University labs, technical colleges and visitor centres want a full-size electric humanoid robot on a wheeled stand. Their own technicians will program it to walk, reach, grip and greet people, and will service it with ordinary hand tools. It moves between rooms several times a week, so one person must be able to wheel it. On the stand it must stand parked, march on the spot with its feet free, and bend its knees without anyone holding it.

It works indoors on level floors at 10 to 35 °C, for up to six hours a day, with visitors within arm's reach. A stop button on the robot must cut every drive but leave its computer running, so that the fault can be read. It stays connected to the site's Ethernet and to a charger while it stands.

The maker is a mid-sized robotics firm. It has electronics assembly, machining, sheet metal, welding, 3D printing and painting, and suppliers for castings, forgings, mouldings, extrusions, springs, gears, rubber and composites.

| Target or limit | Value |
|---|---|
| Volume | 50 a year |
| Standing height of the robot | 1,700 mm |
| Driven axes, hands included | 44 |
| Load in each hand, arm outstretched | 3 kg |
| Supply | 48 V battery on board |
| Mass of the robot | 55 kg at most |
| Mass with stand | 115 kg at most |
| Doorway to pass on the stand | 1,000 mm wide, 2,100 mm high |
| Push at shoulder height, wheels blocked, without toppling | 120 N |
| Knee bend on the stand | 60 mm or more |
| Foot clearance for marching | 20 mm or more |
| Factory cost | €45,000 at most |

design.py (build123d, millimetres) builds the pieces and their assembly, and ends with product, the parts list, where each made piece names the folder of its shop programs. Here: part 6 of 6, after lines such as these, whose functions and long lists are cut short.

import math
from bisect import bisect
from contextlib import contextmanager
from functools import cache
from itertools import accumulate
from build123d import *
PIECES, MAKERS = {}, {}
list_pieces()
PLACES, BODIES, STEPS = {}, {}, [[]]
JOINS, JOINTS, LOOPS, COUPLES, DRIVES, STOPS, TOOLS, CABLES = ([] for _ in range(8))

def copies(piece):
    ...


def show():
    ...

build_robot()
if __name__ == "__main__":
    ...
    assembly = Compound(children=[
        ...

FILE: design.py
        *copies("Ankle pivot"),  # Ankle pivot
        *copies("Button screw M3x10"),  # Button screw M3x10
        *copies("Knee rod"),  # Knee rod
        *copies("Lock nut M10"),  # Lock nut M10
        *copies("Rod end M10"),  # Rod end M10
        *copies("Rod end ball 10"),  # Rod end ball 10
        *copies("Knee crank"),  # Knee crank
        *copies("Dowel 10x30"),  # Dowel 10x30
        *copies("Knee cheek left"),  # Knee cheek left
        *copies("Cap screw M4x12"),  # Cap screw M4x12
        *copies("Thigh frame"),  # Thigh frame
        *copies("Gear case 110"),  # Gear case 110
        *copies("Output shaft 110"),  # Output shaft 110
        *copies("Flexspline 110"),  # Flexspline 110
        *copies("Circular spline 110"),  # Circular spline 110
        *copies("Motor housing 110"),  # Motor housing 110
        *copies("Stator 110"),  # Stator 110
        *copies("Rotor shaft 110"),  # Rotor shaft 110
        *copies("Rotor 110"),  # Rotor 110
        *copies("Wave generator 110"),  # Wave generator 110
        *copies("Cap screw M3x50"),  # Cap screw M3x50
        *copies("Cap screw M6x25"),  # Cap screw M6x25
        *copies("Bearing 3902 outer ring"),  # Bearing 3902 outer ring
        *copies("Bearing 3902 inner ring"),  # Bearing 3902 inner ring
        *copies("Inner knee hub"),  # Inner knee hub
        *copies("Cap screw M3x20"),  # Cap screw M3x20
        *copies("Outer knee hub"),  # Outer knee hub
        *copies("Cap screw M3x10"),  # Cap screw M3x10
        *copies("Foot plate"),  # Foot plate
        *copies("Foot bracket"),  # Foot bracket
        *copies("Cap screw M5x16"),  # Cap screw M5x16
        *copies("Heel strut"),  # Heel strut
        *copies("Shoe"),  # Shoe
        *copies("Tapping screw 2.9x13"),  # Tapping screw 2.9x13
        *copies("Sole"),  # Sole
        *copies("Cap screw M2.5x12"),  # Cap screw M2.5x12
        *copies("Heel pin"),  # Heel pin
        *copies("Knee cap left"),  # Knee cap left
        *copies("Knee shield"),  # Knee shield
        *copies("Thigh front cover left"),  # Thigh front cover left
        *copies("Shin front cover left"),  # Shin front cover left
        *copies("Thigh back cover left"),  # Thigh back cover left
        *copies("Shin back cover left"),  # Shin back cover left
        *copies("Shin frame right"),  # Shin frame right
        *copies("Ankle cross right"),  # Ankle cross right
        *copies("Heel bridge right"),  # Heel bridge right
        *copies("Knee cheek right"),  # Knee cheek right
        *copies("Knee cap right"),  # Knee cap right
        *copies("Thigh front cover right"),  # Thigh front cover right
        *copies("Shin front cover right"),  # Shin front cover right
        *copies("Thigh back cover right"),  # Thigh back cover right
        *copies("Shin back cover right"),  # Shin back cover right
        *copies("Waist plate"),  # Waist plate
        *copies("Waist collar"),  # Waist collar
        *copies("Waist bracket"),  # Waist bracket
        *copies("Torso floor"),  # Torso floor
        *copies("Waist arm"),  # Waist arm
        *copies("Cap screw M5x20"),  # Cap screw M5x20
        *copies("Battery"),  # Battery
        *copies("Cap screw M4x25"),  # Cap screw M4x25
        *copies("Battery plug"),  # Battery plug
        *copies("Lead plug 2"),  # Lead plug 2
        *copies("Torso back plate"),  # Torso back plate
        *copies("Shoulder plate"),  # Shoulder plate
        *copies("Gear case 70"),  # Gear case 70
        *copies("Lip seal 70"),  # Lip seal 70
        *copies("Roller bearing 30 outer ring"),  # Roller bearing 30 outer ring
        *copies("Roller bearing 30 inner ring"),  # Roller bearing 30 inner ring
        *copies("Outer clamp ring 70"),  # Outer clamp ring 70
        *copies("Output shaft 70"),  # Output shaft 70
        *copies("Inner clamp ring 70"),  # Inner clamp ring 70
        *copies("Flexspline 70"),  # Flexspline 70
        *copies("Circular spline 70"),  # Circular spline 70
        *copies("Motor housing 70"),  # Motor housing 70
        *copies("Stator 70"),  # Stator 70
        *copies("Rotor shaft 70"),  # Rotor shaft 70
        *copies("Rotor 70"),  # Rotor 70
        *copies("Wave generator 70"),  # Wave generator 70
        *copies("Cap screw M2.5x25"),  # Cap screw M2.5x25
        *copies("Drive board 70"),  # Drive board 70
        *copies("Module cap 70"),  # Module cap 70
        *copies("Cap screw M3x35"),  # Cap screw M3x35
        *copies("Cap screw M3x12"),  # Cap screw M3x12
        *copies("Neck plate"),  # Neck plate
        *copies("Gear case 40"),  # Gear case 40
        *copies("Lip seal 40"),  # Lip seal 40
        *copies("Roller bearing 15 outer ring"),  # Roller bearing 15 outer ring
        *copies("Roller bearing 15 inner ring"),  # Roller bearing 15 inner ring
        *copies("Outer clamp ring 40"),  # Outer clamp ring 40
        *copies("Output shaft 40"),  # Output shaft 40
        *copies("Inner clamp ring 40"),  # Inner clamp ring 40
        *copies("Dowel 2x6"),  # Dowel 2x6
        *copies("Flexspline 40"),  # Flexspline 40
        *copies("Cap screw M1.6x5"),  # Cap screw M1.6x5
        *copies("Circular spline 40"),  # Circular spline 40
        *copies("Motor housing 40"),  # Motor housing 40
        *copies("Stator 40"),  # Stator 40
        *copies("Rotor shaft 40"),  # Rotor shaft 40
        *copies("Rotor 40"),  # Rotor 40
        *copies("Bearing MR106 outer ring"),  # Bearing MR106 outer ring
        *copies("Bearing MR106 inner ring"),  # Bearing MR106 inner ring
        *copies("Encoder ring 18"),  # Encoder ring 18
        *copies("Rotor spacer 10"),  # Rotor spacer 10
        *copies("Wave generator 40"),  # Wave generator 40
        *copies("Cap screw M1.6x16"),  # Cap screw M1.6x16
        *copies("Encoder disc 6"),  # Encoder disc 6
        *copies("Drive board 40"),  # Drive board 40
        *copies("Small bus plug"),  # Small bus plug
        *copies("Module cap 40"),  # Module cap 40
        *copies("Cap screw M1.6x10"),  # Cap screw M1.6x10
        *copies("Cap screw M2x25"),  # Cap screw M2x25
        *copies("Torso front plate"),  # Torso front plate
        *copies("Fan spacer"),  # Fan spacer
        *copies("Fan"),  # Fan
        *copies("Cap screw M4x30"),  # Cap screw M4x30
        *copies("Attitude sensor"),  # Attitude sensor
        *copies("Computer"),  # Computer
        *copies("Network plug"),  # Network plug
        *copies("USB plug"),  # USB plug
        *copies("Board spacer"),  # Board spacer
        *copies("Power board"),  # Power board
        *copies("Fuse terminal"),  # Fuse terminal
        *copies("Main fuse"),  # Main fuse
        *copies("Button screw M5x8"),  # Button screw M5x8
        *copies("Leg fuse"),  # Leg fuse
        *copies("Lead plug 14"),  # Lead plug 14
        *copies("Lead plug 4"),  # Lead plug 4
        *copies("Lead plug 3"),  # Lead plug 3
        *copies("Neck bracket"),  # Neck bracket
        *copies("Cap screw M2x8"),  # Cap screw M2x8
        *copies("Neck link"),  # Neck link
        *copies("Neck sleeve"),  # Neck sleeve
        *copies("Head plate"),  # Head plate
        *copies("Camera"),  # Camera
        *copies("Visor"),  # Visor
        *copies("Head shell"),  # Head shell
        *copies("Chest shell"),  # Chest shell
        *copies("Chest insert"),  # Chest insert
        *copies("Tapping screw 2.9x9.5"),  # Tapping screw 2.9x9.5
        *copies("Back shell"),  # Back shell
        *copies("Stop button"),  # Stop button
        *copies("Stop button nut"),  # Stop button nut
        *copies("Start button"),  # Start button
        *copies("Panel nut"),  # Panel nut
        *copies("Main switch"),  # Main switch
        *copies("Charging socket"),  # Charging socket
        *copies("Charger plug"),  # Charger plug
        *copies("Shoulder bracket"),  # Shoulder bracket
        *copies("Cap screw M3x16"),  # Cap screw M3x16
        *copies("Upper arm link"),  # Upper arm link
        *copies("Elbow link"),  # Elbow link
        *copies("Forearm frame"),  # Forearm frame
        *copies("Gear case 52"),  # Gear case 52
        *copies("Lip seal 52"),  # Lip seal 52
        *copies("Roller bearing 20 outer ring"),  # Roller bearing 20 outer ring
        *copies("Roller bearing 20 inner ring"),  # Roller bearing 20 inner ring
        *copies("Outer clamp ring 52"),  # Outer clamp ring 52
        *copies("Output shaft 52"),  # Output shaft 52
        *copies("Inner clamp ring 52"),  # Inner clamp ring 52
        *copies("Flexspline 52"),  # Flexspline 52
        *copies("Cap screw M2x6"),  # Cap screw M2x6
        *copies("Circular spline 52"),  # Circular spline 52
        *copies("Motor housing 52"),  # Motor housing 52
        *copies("Bearing 6701 outer ring"),  # Bearing 6701 outer ring
        *copies("Bearing 6701 inner ring"),  # Bearing 6701 inner ring
        *copies("Stator 52"),  # Stator 52
        *copies("Rotor shaft 52"),  # Rotor shaft 52
        *copies("Rotor 52"),  # Rotor 52
        *copies("Bearing MR128 outer ring"),  # Bearing MR128 outer ring
        *copies("Bearing MR128 inner ring"),  # Bearing MR128 inner ring
        *copies("Rotor spacer 12"),  # Rotor spacer 12
        *copies("Wave generator 52"),  # Wave generator 52
        *copies("Cap screw M2x20"),  # Cap screw M2x20
        *copies("Encoder disc 8"),  # Encoder disc 8
        *copies("Drive board 52"),  # Drive board 52
        *copies("Module cap 52"),  # Module cap 52

        *copies("Elbow bracket"),  # Elbow bracket
        *copies("Forearm cover"),  # Forearm cover
        *copies("Wrist cradle"),  # Wrist cradle
        *copies("Motor pulley"),  # Motor pulley
        *copies("Wrist belt"),  # Wrist belt
        *copies("Wrist pulley"),  # Wrist pulley
        *copies("Idler bush"),  # Idler bush
        *copies("Bearing 63800 outer ring"),  # Bearing 63800 outer ring
        *copies("Bearing 63800 inner ring"),  # Bearing 63800 inner ring
        *copies("Button screw M3x16"),  # Button screw M3x16
        *copies("Belt guard"),  # Belt guard
        *copies("Cap screw M2.5x6"),  # Cap screw M2.5x6
        *copies("Palm left"),  # Palm left
        *copies("Thumb base left"),  # Thumb base left
        *copies("Thumb hub"),  # Thumb hub
        *copies("Thumb actuator"),  # Thumb actuator
        *copies("Thumb actuator rod"),  # Thumb actuator rod
        *copies("Thumb tip"),  # Thumb tip
        *copies("Finger link"),  # Finger link
        *copies("Knurled pin 2.5x8"),  # Knurled pin 2.5x8
        *copies("Phalanx"),  # Phalanx
        *copies("Pin 3x14"),  # Pin 3x14
        *copies("Knurled pin 3x20"),  # Knurled pin 3x20
        *copies("Knurled pin 2.5x20"),  # Knurled pin 2.5x20
        *copies("Thumb motor"),  # Thumb motor
        *copies("Thumb motor shaft"),  # Thumb motor shaft
        *copies("Knurled pin 3x36"),  # Knurled pin 3x36
        *copies("Hand board"),  # Hand board
        *copies("Finger actuator"),  # Finger actuator
        *copies("Actuator rod"),  # Actuator rod
        *copies("Long fingertip"),  # Long fingertip
        *copies("Short fingertip"),  # Short fingertip
        *copies("Knurled pin 3x80"),  # Knurled pin 3x80
        *copies("Knurled pin 2.5x80"),  # Knurled pin 2.5x80
        *copies("Hand back left"),  # Hand back left
        *copies("Hand bracket left"),  # Hand bracket left
        *copies("Tapping screw 2.9x16"),  # Tapping screw 2.9x16
        *copies("Shoulder front cover left"),  # Shoulder front cover left
        *copies("Upper arm cover A"),  # Upper arm cover A
        *copies("Shoulder back cover left"),  # Shoulder back cover left
        *copies("Upper arm cover B"),  # Upper arm cover B
        *copies("Palm right"),  # Palm right
        *copies("Thumb base right"),  # Thumb base right
        *copies("Hand back right"),  # Hand back right
        *copies("Hand bracket right"),  # Hand bracket right
        *copies("Shoulder front cover right"),  # Shoulder front cover right
        *copies("Shoulder back cover right"),  # Shoulder back cover right
        *copies("Inline plug"),  # Inline plug
        *copies("Charging plug"),  # Charging plug
    ])

    product = {
        "name": "Full-size humanoid robot on its show trolley",
        "yearly": 50,
        "pieces": {name: PIECES[name] for name in PLACES},
        "bodies": BODIES,
        "joins": JOINS,
        "joints": JOINTS,
        "stops": STOPS,
        "loops": LOOPS,
        "couples": COUPLES,
        "drives": DRIVES,
        "tools": TOOLS,
        # Rails
        #   BATT   48 V 90 A   battery with its own protection board, which the main switch turns on -> XT90 plug, red and black leads of 10 mm2 -> bolted 100 A fuse on the power board;
        #                      the black lead over the deck plugs into the socket in the back shell, and charges it at 5 A through a 7.5 A fuse
        #   DRIVE  48 V 90 A   BATT through the power board's MOSFET contactor; one 58 V fuse and one bus plug a branch. Plugs, cables, boards and fuses bear
        #                      all drivers of a branch at their limits together, for the 10 s that a motor bears its peak:
        #                        each leg 67 A: bolted 60 A fuse, heavy plugs, 4 mm2 to the knee module, 2.5 mm2 to the calf (13 A), 1.5 mm2 to the ankle (4 A)
        #                        each arm 26 A: 25 A blade fuse in a holder, 1.5 mm2 to the shoulder, 1 mm2 on to the elbow (20 A), 0.5 mm2 and small plugs past it (6 A)
        #                        waist 27 A: 30 A blade fuse, 1.5 mm2        neck 3 A: 4 A blade fuse, 0.25 mm2
        #                      Each drive reports its draw, and every cycle the computer deals out 90 A at most among them, legs first (a knee bend at peak takes 78 A);
        #                      a drive that gets less than it asks runs slower and keeps its torque
        #   12 V   3 A         step-down converter on the power board, on a 3 A fuse of its own ahead of main fuse and contactor, so that the computer stays on:
        #                      computer 2.1 A, camera 0.2 A, fan 0.15 A
        #   3.3 V  0.1 A       a converter on each drive board and hand board: controller, clock, CAN transceiver; the two encoders have a 5 V regulator
        #   7.4 V  3 A         step-down converter on each hand board, fed from the end of the arm's branch
        #   5 V    0.1 A       the computer's USB port: attitude sensor
        # Loads
        #   32 joint motors    three red leads each to the bridge on the module's own drive board, which limits its draw to 1, 2, 4, 6, 9 or 15 A by size, and shorts the windings when its supply goes. Every branch is a chain of
        #                      power pair and CAN pair, into one socket of a module and on from the other; in a last module the second plug holds the bus's 120 ohm:
        #                      hip yaw, roll, pitch, knee, ankle pitch, roll | shoulder pitch, roll, arm twist, elbow, forearm twist, wrist pitch, roll, hand |
        #   64 encoders        two sensors under each drive board read the steel-backed nonius tracks of the rotor's ring and the output's disc; no cable
        #   10 finger drives   a flat three-core lead each (7.4 V, ground, serial bus) to the hand board
        #   2 thumb motors     two wires each to the bridge on the hand board, and a flat four-core lead from the encoder to its controller
        #   stop button        its NC contacts in series, cable 3, to a header on the power board: it opens the contactor and so cuts all drives
        #   start button       cable 2.4 to a header on the power board: only it closes the contactor again
        #   main switch        cable 2.4 to the battery's switch input: off, the pack's socket is dead
        #   computer           12 V and the CAN pairs in one cable 4 to a header on the power board; the blue lead over the deck is its Ethernet line
        #   camera             one coaxial lead 1.4 (GMSL and 12 V) through the neck plate to the computer
        #   attitude sensor    its USB lead 3 to the computer        fan   two leads to a header with the power board's 12 V
        "cables": CABLES,
        "order": STEPS[0],
        "show": show(),
        "spec": {"grams": 48000 + 52000, "volts": 48},
    }
